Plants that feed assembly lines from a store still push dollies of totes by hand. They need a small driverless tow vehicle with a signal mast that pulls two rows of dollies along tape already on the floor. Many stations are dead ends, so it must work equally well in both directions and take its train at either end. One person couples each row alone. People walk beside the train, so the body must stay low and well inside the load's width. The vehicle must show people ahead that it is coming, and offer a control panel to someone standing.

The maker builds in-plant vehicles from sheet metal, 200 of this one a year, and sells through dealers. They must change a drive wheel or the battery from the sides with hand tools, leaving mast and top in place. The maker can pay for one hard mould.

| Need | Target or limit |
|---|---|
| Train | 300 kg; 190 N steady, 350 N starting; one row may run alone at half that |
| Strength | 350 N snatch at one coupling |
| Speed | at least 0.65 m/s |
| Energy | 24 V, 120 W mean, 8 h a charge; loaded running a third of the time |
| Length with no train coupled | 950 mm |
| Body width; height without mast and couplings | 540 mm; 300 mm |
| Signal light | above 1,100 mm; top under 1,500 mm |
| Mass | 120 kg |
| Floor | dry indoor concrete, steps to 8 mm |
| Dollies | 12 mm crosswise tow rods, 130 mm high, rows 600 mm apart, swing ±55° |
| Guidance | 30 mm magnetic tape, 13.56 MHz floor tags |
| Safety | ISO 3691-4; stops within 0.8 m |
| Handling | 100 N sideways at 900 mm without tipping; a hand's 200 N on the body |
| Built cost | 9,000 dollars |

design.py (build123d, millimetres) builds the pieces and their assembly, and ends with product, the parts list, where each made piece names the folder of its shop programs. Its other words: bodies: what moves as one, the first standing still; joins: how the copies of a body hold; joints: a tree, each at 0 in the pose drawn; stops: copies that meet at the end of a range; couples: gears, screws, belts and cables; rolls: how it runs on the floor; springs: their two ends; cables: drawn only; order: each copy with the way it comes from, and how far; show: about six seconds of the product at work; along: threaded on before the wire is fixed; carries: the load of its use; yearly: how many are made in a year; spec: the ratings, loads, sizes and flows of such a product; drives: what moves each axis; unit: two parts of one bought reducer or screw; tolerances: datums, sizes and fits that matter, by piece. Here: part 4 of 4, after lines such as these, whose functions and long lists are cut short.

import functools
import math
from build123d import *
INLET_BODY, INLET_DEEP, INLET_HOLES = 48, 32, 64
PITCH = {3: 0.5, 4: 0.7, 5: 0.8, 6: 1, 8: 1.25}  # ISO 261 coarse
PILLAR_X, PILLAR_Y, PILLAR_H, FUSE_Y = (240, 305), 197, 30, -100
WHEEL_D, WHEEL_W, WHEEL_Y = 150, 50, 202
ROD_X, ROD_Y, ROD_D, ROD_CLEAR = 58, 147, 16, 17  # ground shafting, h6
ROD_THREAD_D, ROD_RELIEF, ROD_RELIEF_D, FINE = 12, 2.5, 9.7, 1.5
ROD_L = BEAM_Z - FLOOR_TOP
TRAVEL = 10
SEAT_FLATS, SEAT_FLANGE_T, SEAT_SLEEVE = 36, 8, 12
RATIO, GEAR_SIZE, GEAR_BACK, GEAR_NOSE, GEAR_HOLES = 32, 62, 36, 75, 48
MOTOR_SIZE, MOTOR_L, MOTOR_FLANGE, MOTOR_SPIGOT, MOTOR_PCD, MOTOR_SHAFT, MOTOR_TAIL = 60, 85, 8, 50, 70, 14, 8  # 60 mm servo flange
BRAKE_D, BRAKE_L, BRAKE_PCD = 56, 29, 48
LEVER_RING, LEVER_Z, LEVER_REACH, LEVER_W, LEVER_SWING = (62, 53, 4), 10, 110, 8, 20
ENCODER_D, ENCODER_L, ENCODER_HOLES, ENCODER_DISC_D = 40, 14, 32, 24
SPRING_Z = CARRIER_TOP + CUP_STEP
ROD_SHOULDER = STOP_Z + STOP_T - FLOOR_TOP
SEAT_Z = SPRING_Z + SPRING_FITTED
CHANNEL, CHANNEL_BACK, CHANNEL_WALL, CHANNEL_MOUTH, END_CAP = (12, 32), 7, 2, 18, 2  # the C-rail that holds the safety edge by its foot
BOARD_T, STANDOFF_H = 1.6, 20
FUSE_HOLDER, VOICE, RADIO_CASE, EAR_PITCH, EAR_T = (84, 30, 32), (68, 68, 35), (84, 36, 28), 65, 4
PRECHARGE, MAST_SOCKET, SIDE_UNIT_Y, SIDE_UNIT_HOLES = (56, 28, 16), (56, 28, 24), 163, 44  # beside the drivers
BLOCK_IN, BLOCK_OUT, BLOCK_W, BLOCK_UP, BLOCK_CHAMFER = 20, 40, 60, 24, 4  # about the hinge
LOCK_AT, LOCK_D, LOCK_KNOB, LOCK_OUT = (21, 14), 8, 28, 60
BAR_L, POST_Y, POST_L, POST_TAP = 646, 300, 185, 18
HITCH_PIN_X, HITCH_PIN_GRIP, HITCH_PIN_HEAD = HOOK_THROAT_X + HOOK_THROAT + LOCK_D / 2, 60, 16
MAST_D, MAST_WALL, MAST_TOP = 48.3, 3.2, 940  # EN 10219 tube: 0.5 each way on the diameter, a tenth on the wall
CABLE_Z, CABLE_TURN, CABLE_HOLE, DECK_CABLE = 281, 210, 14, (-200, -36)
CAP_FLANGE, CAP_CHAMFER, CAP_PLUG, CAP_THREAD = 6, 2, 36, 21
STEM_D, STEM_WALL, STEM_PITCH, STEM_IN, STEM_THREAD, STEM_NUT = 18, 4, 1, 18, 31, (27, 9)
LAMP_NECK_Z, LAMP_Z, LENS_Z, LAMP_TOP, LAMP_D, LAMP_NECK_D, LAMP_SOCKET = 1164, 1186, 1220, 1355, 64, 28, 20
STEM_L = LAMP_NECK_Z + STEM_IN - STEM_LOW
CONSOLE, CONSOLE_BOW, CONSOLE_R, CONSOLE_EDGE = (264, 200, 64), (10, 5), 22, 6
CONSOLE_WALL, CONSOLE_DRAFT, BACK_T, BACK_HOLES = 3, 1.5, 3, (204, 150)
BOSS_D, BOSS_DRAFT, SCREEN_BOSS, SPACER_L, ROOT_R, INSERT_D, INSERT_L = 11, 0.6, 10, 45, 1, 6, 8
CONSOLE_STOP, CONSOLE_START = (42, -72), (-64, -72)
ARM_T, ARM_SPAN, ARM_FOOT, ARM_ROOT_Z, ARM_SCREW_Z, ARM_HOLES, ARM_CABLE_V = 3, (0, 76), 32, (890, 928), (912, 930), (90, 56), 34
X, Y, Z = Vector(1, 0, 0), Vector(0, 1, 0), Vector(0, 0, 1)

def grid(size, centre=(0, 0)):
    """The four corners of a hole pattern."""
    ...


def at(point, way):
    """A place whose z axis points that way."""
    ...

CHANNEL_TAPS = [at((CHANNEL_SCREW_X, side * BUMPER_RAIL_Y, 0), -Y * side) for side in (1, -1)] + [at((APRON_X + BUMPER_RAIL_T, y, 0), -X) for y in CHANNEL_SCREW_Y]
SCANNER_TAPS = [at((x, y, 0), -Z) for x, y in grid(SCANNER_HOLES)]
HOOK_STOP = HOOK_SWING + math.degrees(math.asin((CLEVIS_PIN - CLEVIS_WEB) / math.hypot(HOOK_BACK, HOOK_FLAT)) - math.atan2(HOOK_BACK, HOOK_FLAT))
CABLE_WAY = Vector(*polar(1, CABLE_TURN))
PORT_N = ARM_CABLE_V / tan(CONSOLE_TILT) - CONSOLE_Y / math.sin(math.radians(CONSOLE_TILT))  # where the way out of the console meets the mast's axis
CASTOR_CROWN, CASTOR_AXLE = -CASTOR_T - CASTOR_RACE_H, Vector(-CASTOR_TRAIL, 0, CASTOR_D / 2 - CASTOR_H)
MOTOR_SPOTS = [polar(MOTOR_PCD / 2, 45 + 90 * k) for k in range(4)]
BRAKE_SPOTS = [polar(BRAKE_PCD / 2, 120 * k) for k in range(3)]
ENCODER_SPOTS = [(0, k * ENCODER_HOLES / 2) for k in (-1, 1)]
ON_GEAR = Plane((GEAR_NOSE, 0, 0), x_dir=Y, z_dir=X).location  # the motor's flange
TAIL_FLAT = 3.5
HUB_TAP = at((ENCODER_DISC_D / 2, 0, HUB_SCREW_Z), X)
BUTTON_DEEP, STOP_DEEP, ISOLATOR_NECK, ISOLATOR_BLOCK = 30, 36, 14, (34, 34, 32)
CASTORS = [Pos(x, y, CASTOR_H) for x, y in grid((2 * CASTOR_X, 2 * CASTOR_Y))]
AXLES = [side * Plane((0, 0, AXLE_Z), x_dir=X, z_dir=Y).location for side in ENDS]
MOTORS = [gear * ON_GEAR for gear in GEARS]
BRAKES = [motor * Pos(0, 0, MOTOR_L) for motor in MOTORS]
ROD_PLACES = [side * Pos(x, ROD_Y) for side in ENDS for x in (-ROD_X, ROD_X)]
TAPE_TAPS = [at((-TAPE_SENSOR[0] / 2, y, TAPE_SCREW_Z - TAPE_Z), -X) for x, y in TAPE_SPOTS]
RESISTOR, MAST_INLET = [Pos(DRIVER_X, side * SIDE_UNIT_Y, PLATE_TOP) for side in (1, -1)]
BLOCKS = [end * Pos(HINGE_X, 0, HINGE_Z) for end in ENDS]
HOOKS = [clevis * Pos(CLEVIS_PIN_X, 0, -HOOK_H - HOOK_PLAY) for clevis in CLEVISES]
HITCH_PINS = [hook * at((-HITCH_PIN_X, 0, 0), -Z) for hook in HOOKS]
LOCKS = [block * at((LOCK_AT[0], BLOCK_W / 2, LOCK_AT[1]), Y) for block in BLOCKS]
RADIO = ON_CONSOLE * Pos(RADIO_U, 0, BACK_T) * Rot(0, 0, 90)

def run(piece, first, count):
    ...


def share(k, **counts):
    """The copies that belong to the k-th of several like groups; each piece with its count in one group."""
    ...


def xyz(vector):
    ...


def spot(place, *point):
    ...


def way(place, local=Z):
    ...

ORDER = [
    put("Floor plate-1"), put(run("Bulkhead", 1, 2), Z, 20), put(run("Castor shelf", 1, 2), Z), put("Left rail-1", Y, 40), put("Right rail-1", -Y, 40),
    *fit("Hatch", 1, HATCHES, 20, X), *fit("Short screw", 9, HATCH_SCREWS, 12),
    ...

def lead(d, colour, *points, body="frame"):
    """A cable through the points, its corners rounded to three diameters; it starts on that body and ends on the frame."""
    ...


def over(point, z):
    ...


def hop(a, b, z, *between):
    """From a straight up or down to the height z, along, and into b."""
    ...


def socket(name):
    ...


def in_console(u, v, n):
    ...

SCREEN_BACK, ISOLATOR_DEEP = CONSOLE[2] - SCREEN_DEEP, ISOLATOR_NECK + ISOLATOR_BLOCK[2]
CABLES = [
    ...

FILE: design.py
    lead(8, "grey", in_console(2, ARM_CABLE_V, SCREEN_BACK), in_console(2, ARM_CABLE_V, PORT_N), (0, 0, CABLE_Z), over(CABLE_WAY * 72, CABLE_Z),
         *hop((*DECK_CABLE, CABLE_Z), spot(MAST_INLET, -6, 0, MAST_SOCKET[2]), 232, (100, DECK_CABLE[1]))),
    lead(6, "grey", *hop(spot(MAST_INLET, 10, 0, MAST_SOCKET[2]), socket("mast"), 192)),
    lead(3, "grey", spot(RADIO, -12, RADIO_CASE[1] / 2, 14), in_console(66, -12, BACK_T + 14), in_console(66, -12, SCREEN_BACK)),
    lead(3, "black", in_console(-5, ARM_CABLE_V, SCREEN_BACK), in_console(-5, ARM_CABLE_V, PORT_N), (0, 0, MAST_TOP - 35), (0, 0, LAMP_NECK_Z + LAMP_SOCKET)),
    *[lead(3, colour, in_console(u, v, CONSOLE[2] - deep), in_console(u, v, 14), in_console(u, -20, 14), in_console(u, -20, SCREEN_BACK))
      for (u, v), deep, colour in ((CONSOLE_STOP, STOP_DEEP, "yellow"), (CONSOLE_START, BUTTON_DEEP, "grey"))]]

STEEL, MACHINED, FRAME = "mild steel S235", "aluminium 6061-T6", "#26282b paint"
WHITE, GALVANISED, PROFILED = "#f4f4f2 paint", "galvanised steel DX51D", "aluminium 6063-T6"
STRONG, ALLOY_SHEET, TURNED = "structural steel S355", "aluminium 5052-H32", "free-cutting steel 11SMnPb30"
PINNED = ("stainless steel 303", "stainless steel")
MADE = {
    "Floor plate": (STEEL, FRAME), "Left rail": (STEEL, FRAME), "Right rail": (STEEL, FRAME), "Bulkhead": (STEEL, FRAME), "Castor shelf": (STEEL, FRAME),
    "Sill": (STEEL, "zinc steel"), "Hatch": (GALVANISED, "zinc steel"),
    "Mast bridge": (STEEL, "zinc steel"), "Hitch beam": (STEEL, "zinc steel"), "Guide rod": ("hardened shaft steel", "steel"), "Stop washer": ("rubber NBR", "black rubber"),
    "Spring": ("spring steel", "blackened steel"), "Spring seat": (TURNED, "zinc steel"), "Carrier": (MACHINED, "aluminium"),
    "Wheel shaft": ("steel C45", "steel"), "Wheel spacer": (TURNED, "blackened steel"), "Bush spacer": (MACHINED, "aluminium"),
    "Bumper rail": (STRONG, "zinc steel"), "Tape bracket": ("stainless steel 304", "stainless steel"), "Tag spacer": ("acetal (POM)", "black plastic"),
    "Light bracket": (GALVANISED, "zinc steel"), "Light board": ("FR4", "green plastic"), "Controller board": ("FR4", "green plastic"),
    "Battery tray": (GALVANISED, "zinc steel"), "Battery strap": (GALVANISED, "zinc steel"), "Electrics plate": (STEEL, "zinc steel"), "Switch plate": (ALLOY_SHEET, "aluminium"),
    "Deck": ("stainless steel 304", "stainless steel"), "Left panel": ("steel DC01", WHITE), "Right panel": ("steel DC01", WHITE),
    "Front cover": ("ABS", "#f4f4f2 plastic"), "Rear cover": ("ABS", "#f4f4f2 plastic"), "Light panel": ("acrylic", "#2a1fd0 plastic"), "Corner window": ("acrylic", "#101014 plastic"),
    "Hinge block": (MACHINED, "aluminium"), "Rest pad": ("PA6", "#cfc58e plastic"), "Tongue": (MACHINED, "aluminium"), "Cross bar": (MACHINED, "aluminium"), "Post": (PROFILED, "aluminium"),
    "Spring cup": (TURNED, "zinc steel"), "Clevis": (MACHINED, "aluminium"), "Hook": ("steel C45", "zinc steel"), "Pin": ("steel C45", "blackened steel"), "Hook pin": PINNED,  # the drawbars' hinge pins ("Pin") are turned from quenched and tempered bar, which yields above 400 MPa
    "Mast foot": (STEEL, "#dcdddc paint"), "Mast tube": (STEEL, "#dcdddc paint"), "Mast cap": (MACHINED, "#dcdddc paint"), "Lamp stem": (STRONG, "zinc steel"),
    "Left arm": ("steel DC01", "#dcdddc paint"), "Right arm": ("steel DC01", "#dcdddc paint"), "Console back": (ALLOY_SHEET, "#c4c5c4 paint"), "Console shell": ("ABS", "#f0f0ee plastic"),
    "Scanner stand": (GALVANISED, "zinc steel")}
STANDARD = {  # screws in tapped holes are set with medium thread locker, which no join names
    "Beam screw": "ISO10642 M6x20", "Sill screw": "ISO10642 M4x10", "Castor bolt": "ISO4762 M8x20", "Castor nut": "ISO7040 M8", "Seat nut": "ISO4035 M12x1.5",
    "Rod screw": "ISO10642 M6x16", "Stop plate": "ISO7089 M12", "Stop nut": "ISO4035 M12x1.5", "Bumper screw": "ISO10642 M5x8", "Unit nut": "ISO10511 M4",
    "Wheel screw": "ISO4762 M8x20", "Reducer screw": "ISO4762 M5x70", "Motor screw": "ISO4762 M5x16", "Brake screw": "ISO4762 M3x35", "Encoder screw": "ISO4762 M3x20",
    "Bumper stud": "STUD M5x15", "Bumper nut": "ISO7040 M5", "Sensor screw": "ISO7380 M4x8", "Short screw": "ISO7380 M4x6", "Earth nut": "ISO10511 M4",
    "Bracket screw": "ISO7380 M4x8", "Long screw": "ISO7380 M4x16", "Standoff nut": "ISO10511 M3", "Board screw": "ISO4762 M3x6", "Mounting screw": "ISO4762 M4x8",
    "Unit screw": "ISO4762 M4x10", "Panel screw": "ISO7380 M4x8", "Switch plate screw": "ISO7380 M5x10", "Deck bolt": "ISO4762 M8x20", "Pad screw": "ISO4762 M5x20",
    "Clamp screw": "ISO7380 M5x35", "Clevis screw": "ISO7380 M5x25", "E-clip": "DIN6799 9", "Cap screw": "ISO7380 M6x16", "Console screw": "ISO7380 M5x10",
    "Arm screw": "ISO7380 M5x16", "Arm nut": "ISO7040 M5", "Bar screw": "ISO7380 M6x35", "Bar dowel": "ISO2338 8x32",
    "Edge screw": "ISO10642 M4x10", "Scanner screw": "ISO7380 M5x8", "Plate screw": "ISO4762 M4x14", "Hub screw": "ISO4026 M3x8"}


def thread(d, place, depth, male=False, pitch=None):
    """From the place down its z axis."""
    return {"male": male, "d": d, "pitch": pitch or PITCH[d], "from": xyz(place.position), "to": xyz(spot(place, 0, 0, -depth))}


def unit(name, material, finish, grams, threads=(), **more):
    return {"bought": name, "material": material, "finish": finish, "grams": grams, **({"threads": list(threads)} if threads else {}), **more}


CASTOR = "swivel castor, top plate 77 x 67, 75 x 25 polyurethane, 75 kg"
REDUCER = "right-angle hollow-shaft reducer 32:1, planetary and bevel, size 60, bore 20, 45 N m, sealed"
MOTOR = "brushless motor 24 V 200 W, 3000 rpm, 0.64 N m, 60 flange, Hall sensors"
BRAKE = "spring-applied brake 0.4 N m with latching hand release and release switch, 24 V 9 W, bore 8, 56 x 29"
WHEEL = "drive wheel 150 x 50, high-grip polyurethane 75 Shore A on a cast-iron centre, bore 20 H7 with keyway, 250 kg"
EDGE = "safety edge 44 x 31, four-wire, 24 V, made to shape with moulded corners and end caps in its aluminium C-rail"
ENCODER = "incremental kit encoder 5 V, 1000 lines, bore 8"
STOP = "low emergency stop button 22 mm, twist release, 2 NC, 3 A"
MAIN_SWITCH = "rotary main switch 22 mm, 48 V 50 A"
LAMP = "LED signal lamp for an 18 mm pole, red, amber and green, 24 V 3 W"
BARREL = [thread(22, Location(), 13, True, 1)]
BOUGHT = {
    "Bearing outer ring": {"bought": "BEARING 6204"}, "Bearing inner ring": {"bought": "BEARING 6204"}, "Insert": {"bought": "INSERT M5x8"},
    "Castor plate": unit(CASTOR, "zinc steel", "zinc steel", 153), "Castor fork": unit(CASTOR, "zinc steel", "zinc steel", 194), "Castor wheel": unit(CASTOR, "rubber", "grey", 87),
    "Wheel hub": unit(WHEEL, "cast iron", "grey paint", 2200), "Tyre": unit(WHEEL, "polyurethane rubber", "#3a3a3c rubber", 310),
    "Rod bush": unit("linear ball bush 16 x 28 x 37, standard, sealed, 774 N", "bearing steel", "ground steel", 69),
    "Beam nut": unit("serrated flange nut M6, class 8, zinc plated, DIN 6923", "steel, class 8", "zinc steel", 3.8, [thread(6, Pos(0, 0, 6), 6)]),
    "Setting screw": unit("flanged button head screw M6 x 16, ISO 7380-2, class 10.9", "steel, class 10.9", "zinc steel", 5, [thread(6, Location(), 16, True)]),
    "Pin bush": unit("wrapped composite bush 12 x 14 x 15", "mild steel strip with sintered bronze and PTFE lining", "tin-plated steel", 4.6),
    "Circlip": unit("bore circlip DIN 472 47 x 1.75, groove 49.5 x 1.85", "spring steel", "blackened spring steel", 6.5, flexible=True),
    "Key": unit("parallel key DIN6885 A 6 x 6 x 28, steel C45", "steel C45", "bright steel", 7.5),
    "Wheel washer": unit("hardened clamping washer DIN 6340, 8.4 x 23 x 4", "steel C45", "blackened steel", 11),
    "Reducer case": unit(REDUCER, "aluminium", "aluminium", 1250, [thread(5, ON_GEAR * Pos(*p), 11) for p in MOTOR_SPOTS]),
    "Reducer output": unit(REDUCER, "steel", "steel", 260), "Reducer input": unit(REDUCER, "steel", "steel", 190),
    "Motor case": unit(MOTOR, "aluminium", "black paint", 900, [thread(3, Pos(x, y, MOTOR_L), 8) for x, y in BRAKE_SPOTS]), "Motor rotor": unit(MOTOR, "steel", "steel", 350),
    "Brake body": unit(BRAKE, "mild steel S235", "zinc steel", 305, [thread(3, Pos(x, y, BRAKE_L), 8) for x, y in ENCODER_SPOTS]), "Brake disc": unit(BRAKE, "steel", "black", 25),
    "Brake lever": unit(BRAKE, "steel", "red paint", 42),

    "Encoder case": unit(ENCODER, "PA6", "black plastic", 20), "Encoder disc": unit(ENCODER, "aluminium", "aluminium", 5, [thread(3, HUB_TAP, ENCODER_DISC_D / 2 - TAIL_FLAT)]),
    "Safety edge": unit(EDGE, "rubber EPDM", "black rubber", 340), "Edge carrier": unit(EDGE, "aluminium", "aluminium", 385, [thread(4, p, CHANNEL_BACK) for p in CHANNEL_TAPS]),
    "Tape sensor": unit("magnetic tape sensor 165 mm, 16 Hall elements, CAN, 24 V 1 W", "aluminium", "black paint", 250, [thread(4, p, 8) for p in TAPE_TAPS]),
    "Earth strap": unit("antistatic drag strap, conductive rubber", "rubber", "black rubber", 3),
    "Shelf grommet": unit("push-in rubber grommet for a 20 mm hole in 4 mm plate, bore 15", "rubber", "black rubber", 2.4, flexible=True),
    "Console grommet": unit("push-in rubber grommet for a 20 mm hole in 3 mm plate, bore 15", "rubber", "black rubber", 2.2, flexible=True),
    "Grommet": unit("rubber grommet for a 20 mm hole, 20 x 15, 2 mm panel", "rubber", "black rubber", 2, flexible=True),
    "Cable bush": unit("rubber cable bush for a 14 mm hole, bore 10, 12 long", "rubber", "black rubber", 1.3),
    "Port bush": unit("rubber cable bush for an 18 mm hole, bore 14, 26 long", "rubber", "black rubber", 3.7),
    "Cover pad": unit("self-adhesive rubber washer 4.5 x 11 x 1.5", "rubber EPDM", "black rubber", 0.15),
    "Battery pad": unit("self-adhesive foam strip 40 x 3, 300 long", "foam", "black foam", 5),
    "Tag reader": unit("RFID tag reader 13.56 MHz, CAN, 24 V 2 W", "ABS", "grey plastic", 160),
    "Obstacle sensor": unit("safety laser scanner 80 x 80 x 95, 5 m, 270 degrees, switched fields, two self-testing stop outputs, CAN, 24 V 6 W", "aluminium", "black paint", 800,
                            [thread(5, p, 8) for p in SCANNER_TAPS]),
    "Standoff": unit("male-female hexagon standoff M3 x 20 + 6, 5.5 across flats, brass", "brass", "brass", 4.3, [thread(3, Pos(0, 0, -0.75), 5.25, True), thread(3, Pos(0, 0, STANDOFF_H), 6)]),
    "Pillar": unit("male-female hexagon standoff M4 x 30 + 6, 7 across flats, brass", "brass", "brass", 10, [thread(4, Pos(0, 0, -1.05), 4.95, True), thread(4, Pos(0, 0, PILLAR_H), 8)]),
    "Console spacer": unit("male-female hexagon standoff M5 x 45 + 7, 8 across flats, brass", "brass", "brass", 20, [thread(5, Pos(0, 0, -1.2), 5.8, True), thread(5, Pos(0, 0, SPACER_L), 10)]),
    "Battery": unit("LiFePO4 battery pack 24 V 40 Ah with protection board, thermistor, carrying loops, a power socket and a differently coded charging socket fused at 25 A", "ABS", "#23448c plastic", 10500),
    "Battery plug": unit("keyed battery plug, 2 poles, 50 A", "PC", "grey plastic", 30), "Charging plug": unit("keyed charging plug, 2 poles, 30 A, for 4 mm2", "PC", "#e07820 plastic", 28),
    "Motor driver": unit("brushless motor driver 24 V, 12 A, 25 A peak, separate logic supply input, two-channel safe torque off, encoder output, CAN", "aluminium", "black paint", 310),
    "DIN rail": unit("DIN rail TH35 x 7.5, 84 long", "zinc steel", "zinc steel", 29),
    "Safety relay": unit("configurable safety relay 24 V 8 W with two-axis speed monitor, 68 x 101 x 120, 20 monitored inputs, 4 safe outputs of 2 A, 4 signal outputs, CAN, DIN rail clip",
                         "PA6", "yellow plastic", 350),
    "Contactor": unit("contactor 24 V 4 W coil, 63 A DC, with mirror contact, DIN rail clip", "PA6", "grey plastic", 240),
    "Precharge resistor": unit("aluminium-clad resistor 47 ohm, 24 V, 25 W at most", "aluminium", "aluminium", 30),
    "Mast socket": unit("M12 socket block, 12 poles, 30 V 1.5 A, with lead", "PA6", "black plastic", 40),
    "Terminal block": unit("distribution terminal block, 2 poles, 80 A, with two ways fused at 5 A, DIN rail clip", "PA6", "grey plastic", 110),
    "Fuse holder": unit("fuse holder with lid, MIDI fuse 40 A 32 V", "PA6", "black plastic", 60),
    "Radio": unit("Wi-Fi radio module with aerial, CAN, 24 V 2 W", "aluminium", "black paint", 110),
    "Voice speaker": unit("voice module with loudspeaker, CAN, 24 V 5 W", "ABS", "black plastic", 150),
    "Charging inlet": unit("flush charging inlet with flap, 2 poles and a pilot contact, 29 V 20 A", "PA6", "#4a4c58 plastic", 120, [thread(4, at((x, y, 0), -Z), 5.2) for x, y in grid((INLET_HOLES, INLET_HOLES))]),
    "Main switch knob": unit(MAIN_SWITCH, "PA6", "#d8606a plastic", 15, BARREL), "Main switch contacts": unit(MAIN_SWITCH, "PA6", "black plastic", 60),
    "Push button": unit("short steel push button for a 22 mm hole, 1 NO, 24 V 2 A", "stainless steel", "stainless steel", 30, BARREL),
    "Release button": unit("short steel push button for a 22 mm hole, two channels, 1 NO and 1 NC with positive opening, 24 V 2 A", "stainless steel", "stainless steel", 32, BARREL),
    "Stop button body": unit(STOP, "PA6", "#e8b83a plastic", 30, BARREL), "Stop button head": unit(STOP, "PA6", "#c0281e plastic", 9),
    "Switch nut": unit("hex lock nut M22x1, 26 across flats, 2.5 high", "brass", "nickel", 4, [thread(22, Pos(0, 0, 2.5), 2.5, pitch=1)]),
    "Stem nut": unit("thin hex nut M18x1, 27 across flats, 9 high", "stainless steel", "stainless steel", 26, [thread(STEM_D, Pos(0, 0, STEM_NUT[1]), STEM_NUT[1], pitch=STEM_PITCH)]),
    "Hitch pin": unit("ball lock pin 8 x 60, button head, stainless, 28 kN double shear", "stainless steel", "stainless steel", 42),
    "Lock pin": unit("ball lock pin 8 x 60, round handle, stainless, 28 kN double shear", "stainless steel", "black", 55),
    "Lamp base": unit(LAMP, "ABS", "#e6e6e4 plastic", 110, [thread(STEM_D, Pos(0, 0, LAMP_SOCKET), LAMP_SOCKET, False, STEM_PITCH)]), "Lamp lens": unit(LAMP, "PC", "#c4ecd8 plastic", 100),
    "Touch screen": unit("open-frame 7 inch touch screen, CAN, 24 V 5 W", "glass", "#27559e plastic", 380)}
PIECES = {name: {"folder": name.lower().replace(" ", "_"), "material": material, "finish": finish} for name, (material, finish) in MADE.items()}
PIECES["Guide rod"]["threads"] = [thread(ROD_THREAD_D, Pos(0, 0, ROD_L), ROD_L - ROD_SHOULDER - ROD_RELIEF, True, FINE)]
PIECES["Lamp stem"]["threads"] = [thread(STEM_D, Pos(0, 0, z), STEM_THREAD, True, STEM_PITCH) for z in (STEM_THREAD, STEM_L)]
PIECES["Mast cap"]["threads"] = [thread(STEM_D, Pos(0, 0, CAP_FLANGE), CAP_THREAD, False, STEM_PITCH)]
PIECES["Spring seat"]["threads"] = [thread(ROD_THREAD_D, Pos(0, 0, SEAT_FLANGE_T), SEAT_FLANGE_T + SEAT_SLEEVE, False, FINE)]

SIDE_NAMES, END_NAMES = ("left", "right"), ("front", "rear")
BODIES, JOINTS, STOPS, JOINS = {"frame": ["Floor plate-1"]}, [], [], []


def joint(name, kind, on, moves, place, axis, **more):
    JOINTS.append({"name": name, "type": kind, "on": on, "moves": name, "at": xyz(place), "axis": xyz(axis), **more})
    BODIES[name] = moves


for k, side in enumerate(SIDE_NAMES):
    joint(f"{side} carrier", "slide", "frame", share(k, Carrier=1, Bush_spacer=2, Spring_cup=2, Bearing_outer_ring=2, Circlip=1, Reducer_case=1, Reducer_screw=4, Motor_case=1,
                                                    Motor_screw=4, Brake_body=1, Brake_screw=3, Encoder_case=1, Encoder_screw=2) + share(k, Rod_bush=2) + share(k + 2, Rod_bush=2),
          spot(AXLES[k], 0, 0, ROD_Y), Z, range=[-TRAVEL, TRAVEL])
    joint(f"{side} wheel", "hinge", f"{side} carrier", share(k, Wheel_shaft=1, Bearing_inner_ring=2, Key=2, Wheel_spacer=1, Wheel_hub=1, Tyre=1, Wheel_washer=1, Wheel_screw=1, Reducer_output=1),
          spot(AXLES[k], 0, 0, WHEEL_Y), Y)
    joint(f"{side} rotor", "hinge", f"{side} carrier", share(k, Motor_rotor=1, Reducer_input=1, Brake_disc=1, Encoder_disc=1, Hub_screw=1), spot(MOTORS[k]), X)
    lever = share(k, Brake_lever=1, Brake_body=1)
    joint(f"{side} hand release", "hinge", f"{side} carrier", lever[:1], spot(BRAKES[k]), X, range=[0, LEVER_SWING], holds_by=lever)
    STOPS += [{"joint": f"{side} carrier", "at": -TRAVEL, "between": [f"Carrier-{k + 1}", f"Stop washer-{2 * k + 1}"]},
              {"joint": f"{side} carrier", "at": TRAVEL, "between": [f"Spring cup-{2 * k + 1}", f"Stop washer-{2 * k + 5}"]}]
    JOINS += [[name, f"Wheel shaft-{k + 1}", "press"] for name in share(k, Bearing_inner_ring=2)]
for k, castor in enumerate(CASTORS, 1):
    joint(f"castor swivel {k}", "hinge", "frame", [f"Castor fork-{k}"], spot(castor), Z)
    joint(f"castor roll {k}", "hinge", f"castor swivel {k}", [f"Castor wheel-{k}"], spot(castor, *CASTOR_AXLE), Y)
for k, end in enumerate(END_NAMES):
    joint(f"{end} lock", "slide", "frame", [f"Lock pin-{k + 1}"], spot(LOCKS[k]), way(LOCKS[k]), range=[0, BLOCK_W + 10], comes_out=True)
    joint(f"{end} drawbar", "hinge", "frame", share(k, Tongue=1, Pin_bush=2, Cross_bar=1, Bar_dowel=2, Bar_screw=4, Post=2, Clamp_screw=4, Clevis=2, Clevis_screw=4)
          + run("Hook pin", 2 * k + 1, 2) + run("E-clip", 2 * k + 3, 2), spot(BLOCKS[k]), way(BLOCKS[k], Y), range=[-180 * k, 180 - 180 * k], after={f"{end} lock": LOCK_OUT},
          holds_by=["Lock pin-2", "Tongue-2"] if k else "hand")
    STOPS += [{"joint": f"{end} drawbar", "at": -180 * k, "between": [f"Cross bar-{k + 1}", f"Rest pad-{3 - 2 * k}"]},
              {"joint": f"{end} drawbar", "at": 180 - 180 * k, "between": [f"Tongue-{k + 1}", f"Hinge block-{k + 1}"]}]
    JOINS += [[name, f"Tongue-{k + 1}", "press"] for name in share(k, Pin_bush=2)]
    JOINS += [[name, f"Tongue-{k + 1}", "press"] for name in share(k, Bar_dowel=2)]
    JOINS += [[f"Cable bush-{k + 1}", f"Castor shelf-{k + 1}", "press"]]
    JOINS += [[name, ("Left rail-1", "Right rail-1")[(k + n // 2) % 2], "glue"] for n, name in enumerate(share(k, Cover_pad=4))]
    JOINS += [[name, f"Bumper rail-{k + 1}", "press"] for name in share(k, Bumper_stud=3)]
    JOINS += [[name, f"{end.title()} cover-1", "glue"] for name in share(k, Light_panel=1, Corner_window=2)]
    JOINS += [[f"Bulkhead-{k + 1}", other, "weld"] for other in ("Floor plate-1", "Left rail-1", "Right rail-1", f"Castor shelf-{k + 1}")]  # MIG fillets, none behind the hatch
    JOINS += [[f"Castor shelf-{k + 1}", rail, "weld"] for rail in ("Left rail-1", "Right rail-1")]
for k, hook in enumerate(HOOKS):
    joint(f"hitch pivot {k + 1}", "hinge", f"{END_NAMES[k // 2]} drawbar", [f"Hook-{k + 1}", *run("Pin bush", 2 * k + 5, 2)], spot(hook), Z, range=[-round(HOOK_STOP), round(HOOK_STOP)])
    joint(f"hitch pin {k + 1}", "slide", f"hitch pivot {k + 1}", [f"Hitch pin-{k + 1}"], spot(HITCH_PINS[k]), way(HITCH_PINS[k]), range=[0, HITCH_PIN_GRIP + 10], comes_out=True,
          holds_by=[f"Hitch pin-{k + 1}", f"Hook-{k + 1}"])
    STOPS += [{"joint": f"hitch pivot {k + 1}", "at": end * round(HOOK_STOP), "between": [f"Hook-{k + 1}", f"Clevis-{k + 1}"]} for end in (-1, 1)]
    JOINS += [[name, f"Hook-{k + 1}", "press"] for name in run("Pin bush", 2 * k + 5, 2)]
    JOINS += [[f"Stop washer-{k + 1}", "Floor plate-1", "glue"], [f"Stop washer-{k + 5}", f"Stop plate-{k + 1}", "glue"]]
JOINS += [[rail, "Floor plate-1", "weld"] for rail in ("Left rail-1", "Right rail-1")]  # MIG fillets on the inside; the outside stays flat for the panels
JOINS += [[name, "Console shell-1", "press"] for name in run("Insert", 1, 8)]  # knurled and set in hot
JOINS += [["Lamp lens-1", "Lamp base-1", "glue"]]
JOINS += [["Mast tube-1", "Mast foot-1", "weld"]]  # TIG fillet round the collar
JOINS += [["Cable bush-3", "Mast foot-1", "press"], ["Port bush-1", "Mast tube-1", "press"], ["Battery pad-1", "Battery strap-1", "glue"]]
JOINS += [[name, "Battery-1", "press"] for name in ("Battery plug-1", "Charging plug-1")]  # their sprung contacts hold them
JOINS += [[name, "DIN rail-1", "clamp"] for name in ("Contactor-1", "Terminal block-1")] + [["Safety relay-1", "DIN rail-2", "clamp"]]

MOTOR_TORQUE, MOTOR_RPM, GEAR_EFFICIENCY, TOW_NEWTONS = 0.64, 3000, 0.85, 350
WHEEL_TORQUE = round(MOTOR_TORQUE * RATIO * GEAR_EFFICIENCY)
SWIVELS, PIVOTS = [f"castor swivel {k}" for k in range(1, 5)], ["hitch pivot 3", "hitch pivot 4"]
COUPLINGS = ["hitch pin 3", "hitch pin 4"]

product = {
    "name": "Towing AGV with signal mast",
    "yearly": 200,
    "pieces": {**PIECES, **{name: {"bought": size, "finish": "zinc steel"} for name, size in STANDARD.items()}, **BOUGHT},
    "bodies": BODIES,
    "joins": JOINS,
    "tolerances": {"together": [["Tongue", "Cross bar"]]},  # their dowel holes are drilled and reamed through both, with the four screws tight; they stay a numbered pair
    "joints": JOINTS,
    "stops": STOPS,
    "couples": [{"follows": f"{side} rotor", "drive": f"{side} wheel", "ratio": RATIO * (1 - 2 * k), "between": share(k, Reducer_input=1, Reducer_output=1), "unit": True}
                for k, side in enumerate(SIDE_NAMES)],
    "drives": [{"joint": f"{side} wheel", "by": share(k, Motor_case=1, Motor_rotor=1), "rated": WHEEL_TORQUE, "peak": 2 * WHEEL_TORQUE, "speed": MOTOR_RPM * 6 / RATIO, "brake": True}
               for k, side in enumerate(SIDE_NAMES)],
    "springs": [{"copy": f"Spring-{k + 1}", "from": ["frame", xyz(spot(rod, 0, 0, SEAT_Z))], "to": [f"{SIDE_NAMES[k // 2]} carrier", xyz(spot(rod, 0, 0, SPRING_Z))]}
                for k, rod in enumerate(ROD_PLACES)],
    "rolls": {"along": [1, 0, 0], "wheels": [["left wheel", "Tyre-1"], ["right wheel", "Tyre-2"], *[[f"castor roll {k}", f"Castor wheel-{k}"] for k in range(1, 5)]]},
    # Rails. 24 V battery, 40 A fuse, main switch, terminal block (6 mm2 leads). From there:
    #   drive rail, 24 V, 22 A rated and 44 A for seconds: contactor, bridged by 47 ohm that keeps the capacitors charged; two drivers (4 mm2 leads);
    #     each motor's phases and Hall sensors by its 7 mm lead, and each encoder to its driver
    #   control rail, 24 V, 3 A, by the terminal block's two fused ways: safety relay, and the controller board, which makes 5 V 1 A and 3.3 V
    #     and feeds each driver's logic and encoder (2 W, purple lead), so that they stay alive while the contactor is open
    #   charging inlet, 29 V 20 A: by the orange lead (2 x 4 mm2, 3.5 W a metre) to the battery's own charging socket, fused at 25 A
    # The safety relay's inputs (yellow leads): two contacts of each stop button (the console's by way of the mast cable), each four-wire edge, two stop outputs of each
    #   scanner, the contactor's mirror contact, the inlet's pilot contact, the loop through both hand releases, both contacts of the release button,
    #   and the reset button, which alone arms it again. Its speed monitor reads both encoders through the drivers' leads, and picks the scanners' fields by speed and direction.
    # Its outputs: both safe-torque-off channels of the drivers, the contactor's coil, and the brakes (0.4 A each, clamped at 37 V on the controller board), which have no other feed.
    # The release button only asks: the relay lifts the brakes while it is held, with the contactor proved open, no stop button down and under 0.3 m/s.
    #   It doesn't arm the drives while that button is held or stuck. With the main switch off, only the hand releases free the wheels.
    # The leading scanner sees 148 degrees through its slot, which is the body's width at the bumper. It slows the train at 2 m and stops it at 1 m.
    # In a safety stop the drivers brake at 0.45 m/s2 and hold the heading, which a tyre friction of 0.5 allows with 300 kg on one hook: 0.71 m from 0.74 m/s, delay included.
    #   The relay cuts the torque and drops the brakes at standstill, and at once if that ramp is missed or an edge is touched. A brake gives 200 N, under its tyre's grip.
    # The edges guard docking at 0.1 m/s, when the field is short, and what lies under the scanner's plane.
    # Drivers, safety relay, tape sensors, tag reader, scanners, voice module, screen and radio take CAN, and all but the relay 24 V, from their plugs on the controller,
    # whose low-side outputs light both light boards and the signal lamp, and whose inputs read the start and run buttons.
    # The mast cable has a moulded M12 plug at its lower end, which passes the deck's grommet; its plain upper end is threaded up the mast into plug-in terminals behind the screen.
    # The leads of lamp, radio and console buttons join it there, and are drawn as ending on the screen
    # The small plugs, and the ties that hold the cables to bridge, beams and brackets, are left out
    "cables": CABLES,
    "order": ORDER,
    "show": [{"light": True, "seconds": 0.3},
             {"move": dict.fromkeys(COUPLINGS, LOCK_OUT), "seconds": 0.3}, {"move": dict.fromkeys(COUPLINGS, 0), "seconds": 0.3},
             {"move": {"roll": 700}, "seconds": 1.5},
             {"move": {**dict.fromkeys(PIVOTS, 40), **dict.fromkeys(SWIVELS, 180), "left carrier": 6, "right carrier": 6}, "seconds": 0.8},
             {"move": {**dict.fromkeys(PIVOTS, 0), "left carrier": 0, "right carrier": 0, "front lock": LOCK_OUT, "rear lock": LOCK_OUT}, "seconds": 0.5},
             {"move": {"rear drawbar": -180}, "seconds": 1}, {"move": {"front drawbar": 180}, "seconds": 1},
             {"move": {"front lock": 0, "rear lock": 0}, "seconds": 0.3},
             {"move": {"roll": 0}, "seconds": 1.4}],
    "carries": [{"on": ["Clevis-3", "Clevis-4"], "newtons": TOW_NEWTONS, "way": [-1, 0, 0]}],  # a train of 300 kg starting; it pulls on the hooks, whose pins pass it on
    "spec": {"size": [None, BAR_L, LAMP_TOP], "grams": 90000, "volts": 24, "watts": 120, "run_hours": 8,  # mass and mean power are estimates
             "loads": [{"on": "Clevis-3", "newtons": TOW_NEWTONS, "way": [-1, 0, 0]}]},  # for strength: the moving train snatches at one hook. The drive starts 175 N on each hook, or on one alone
}
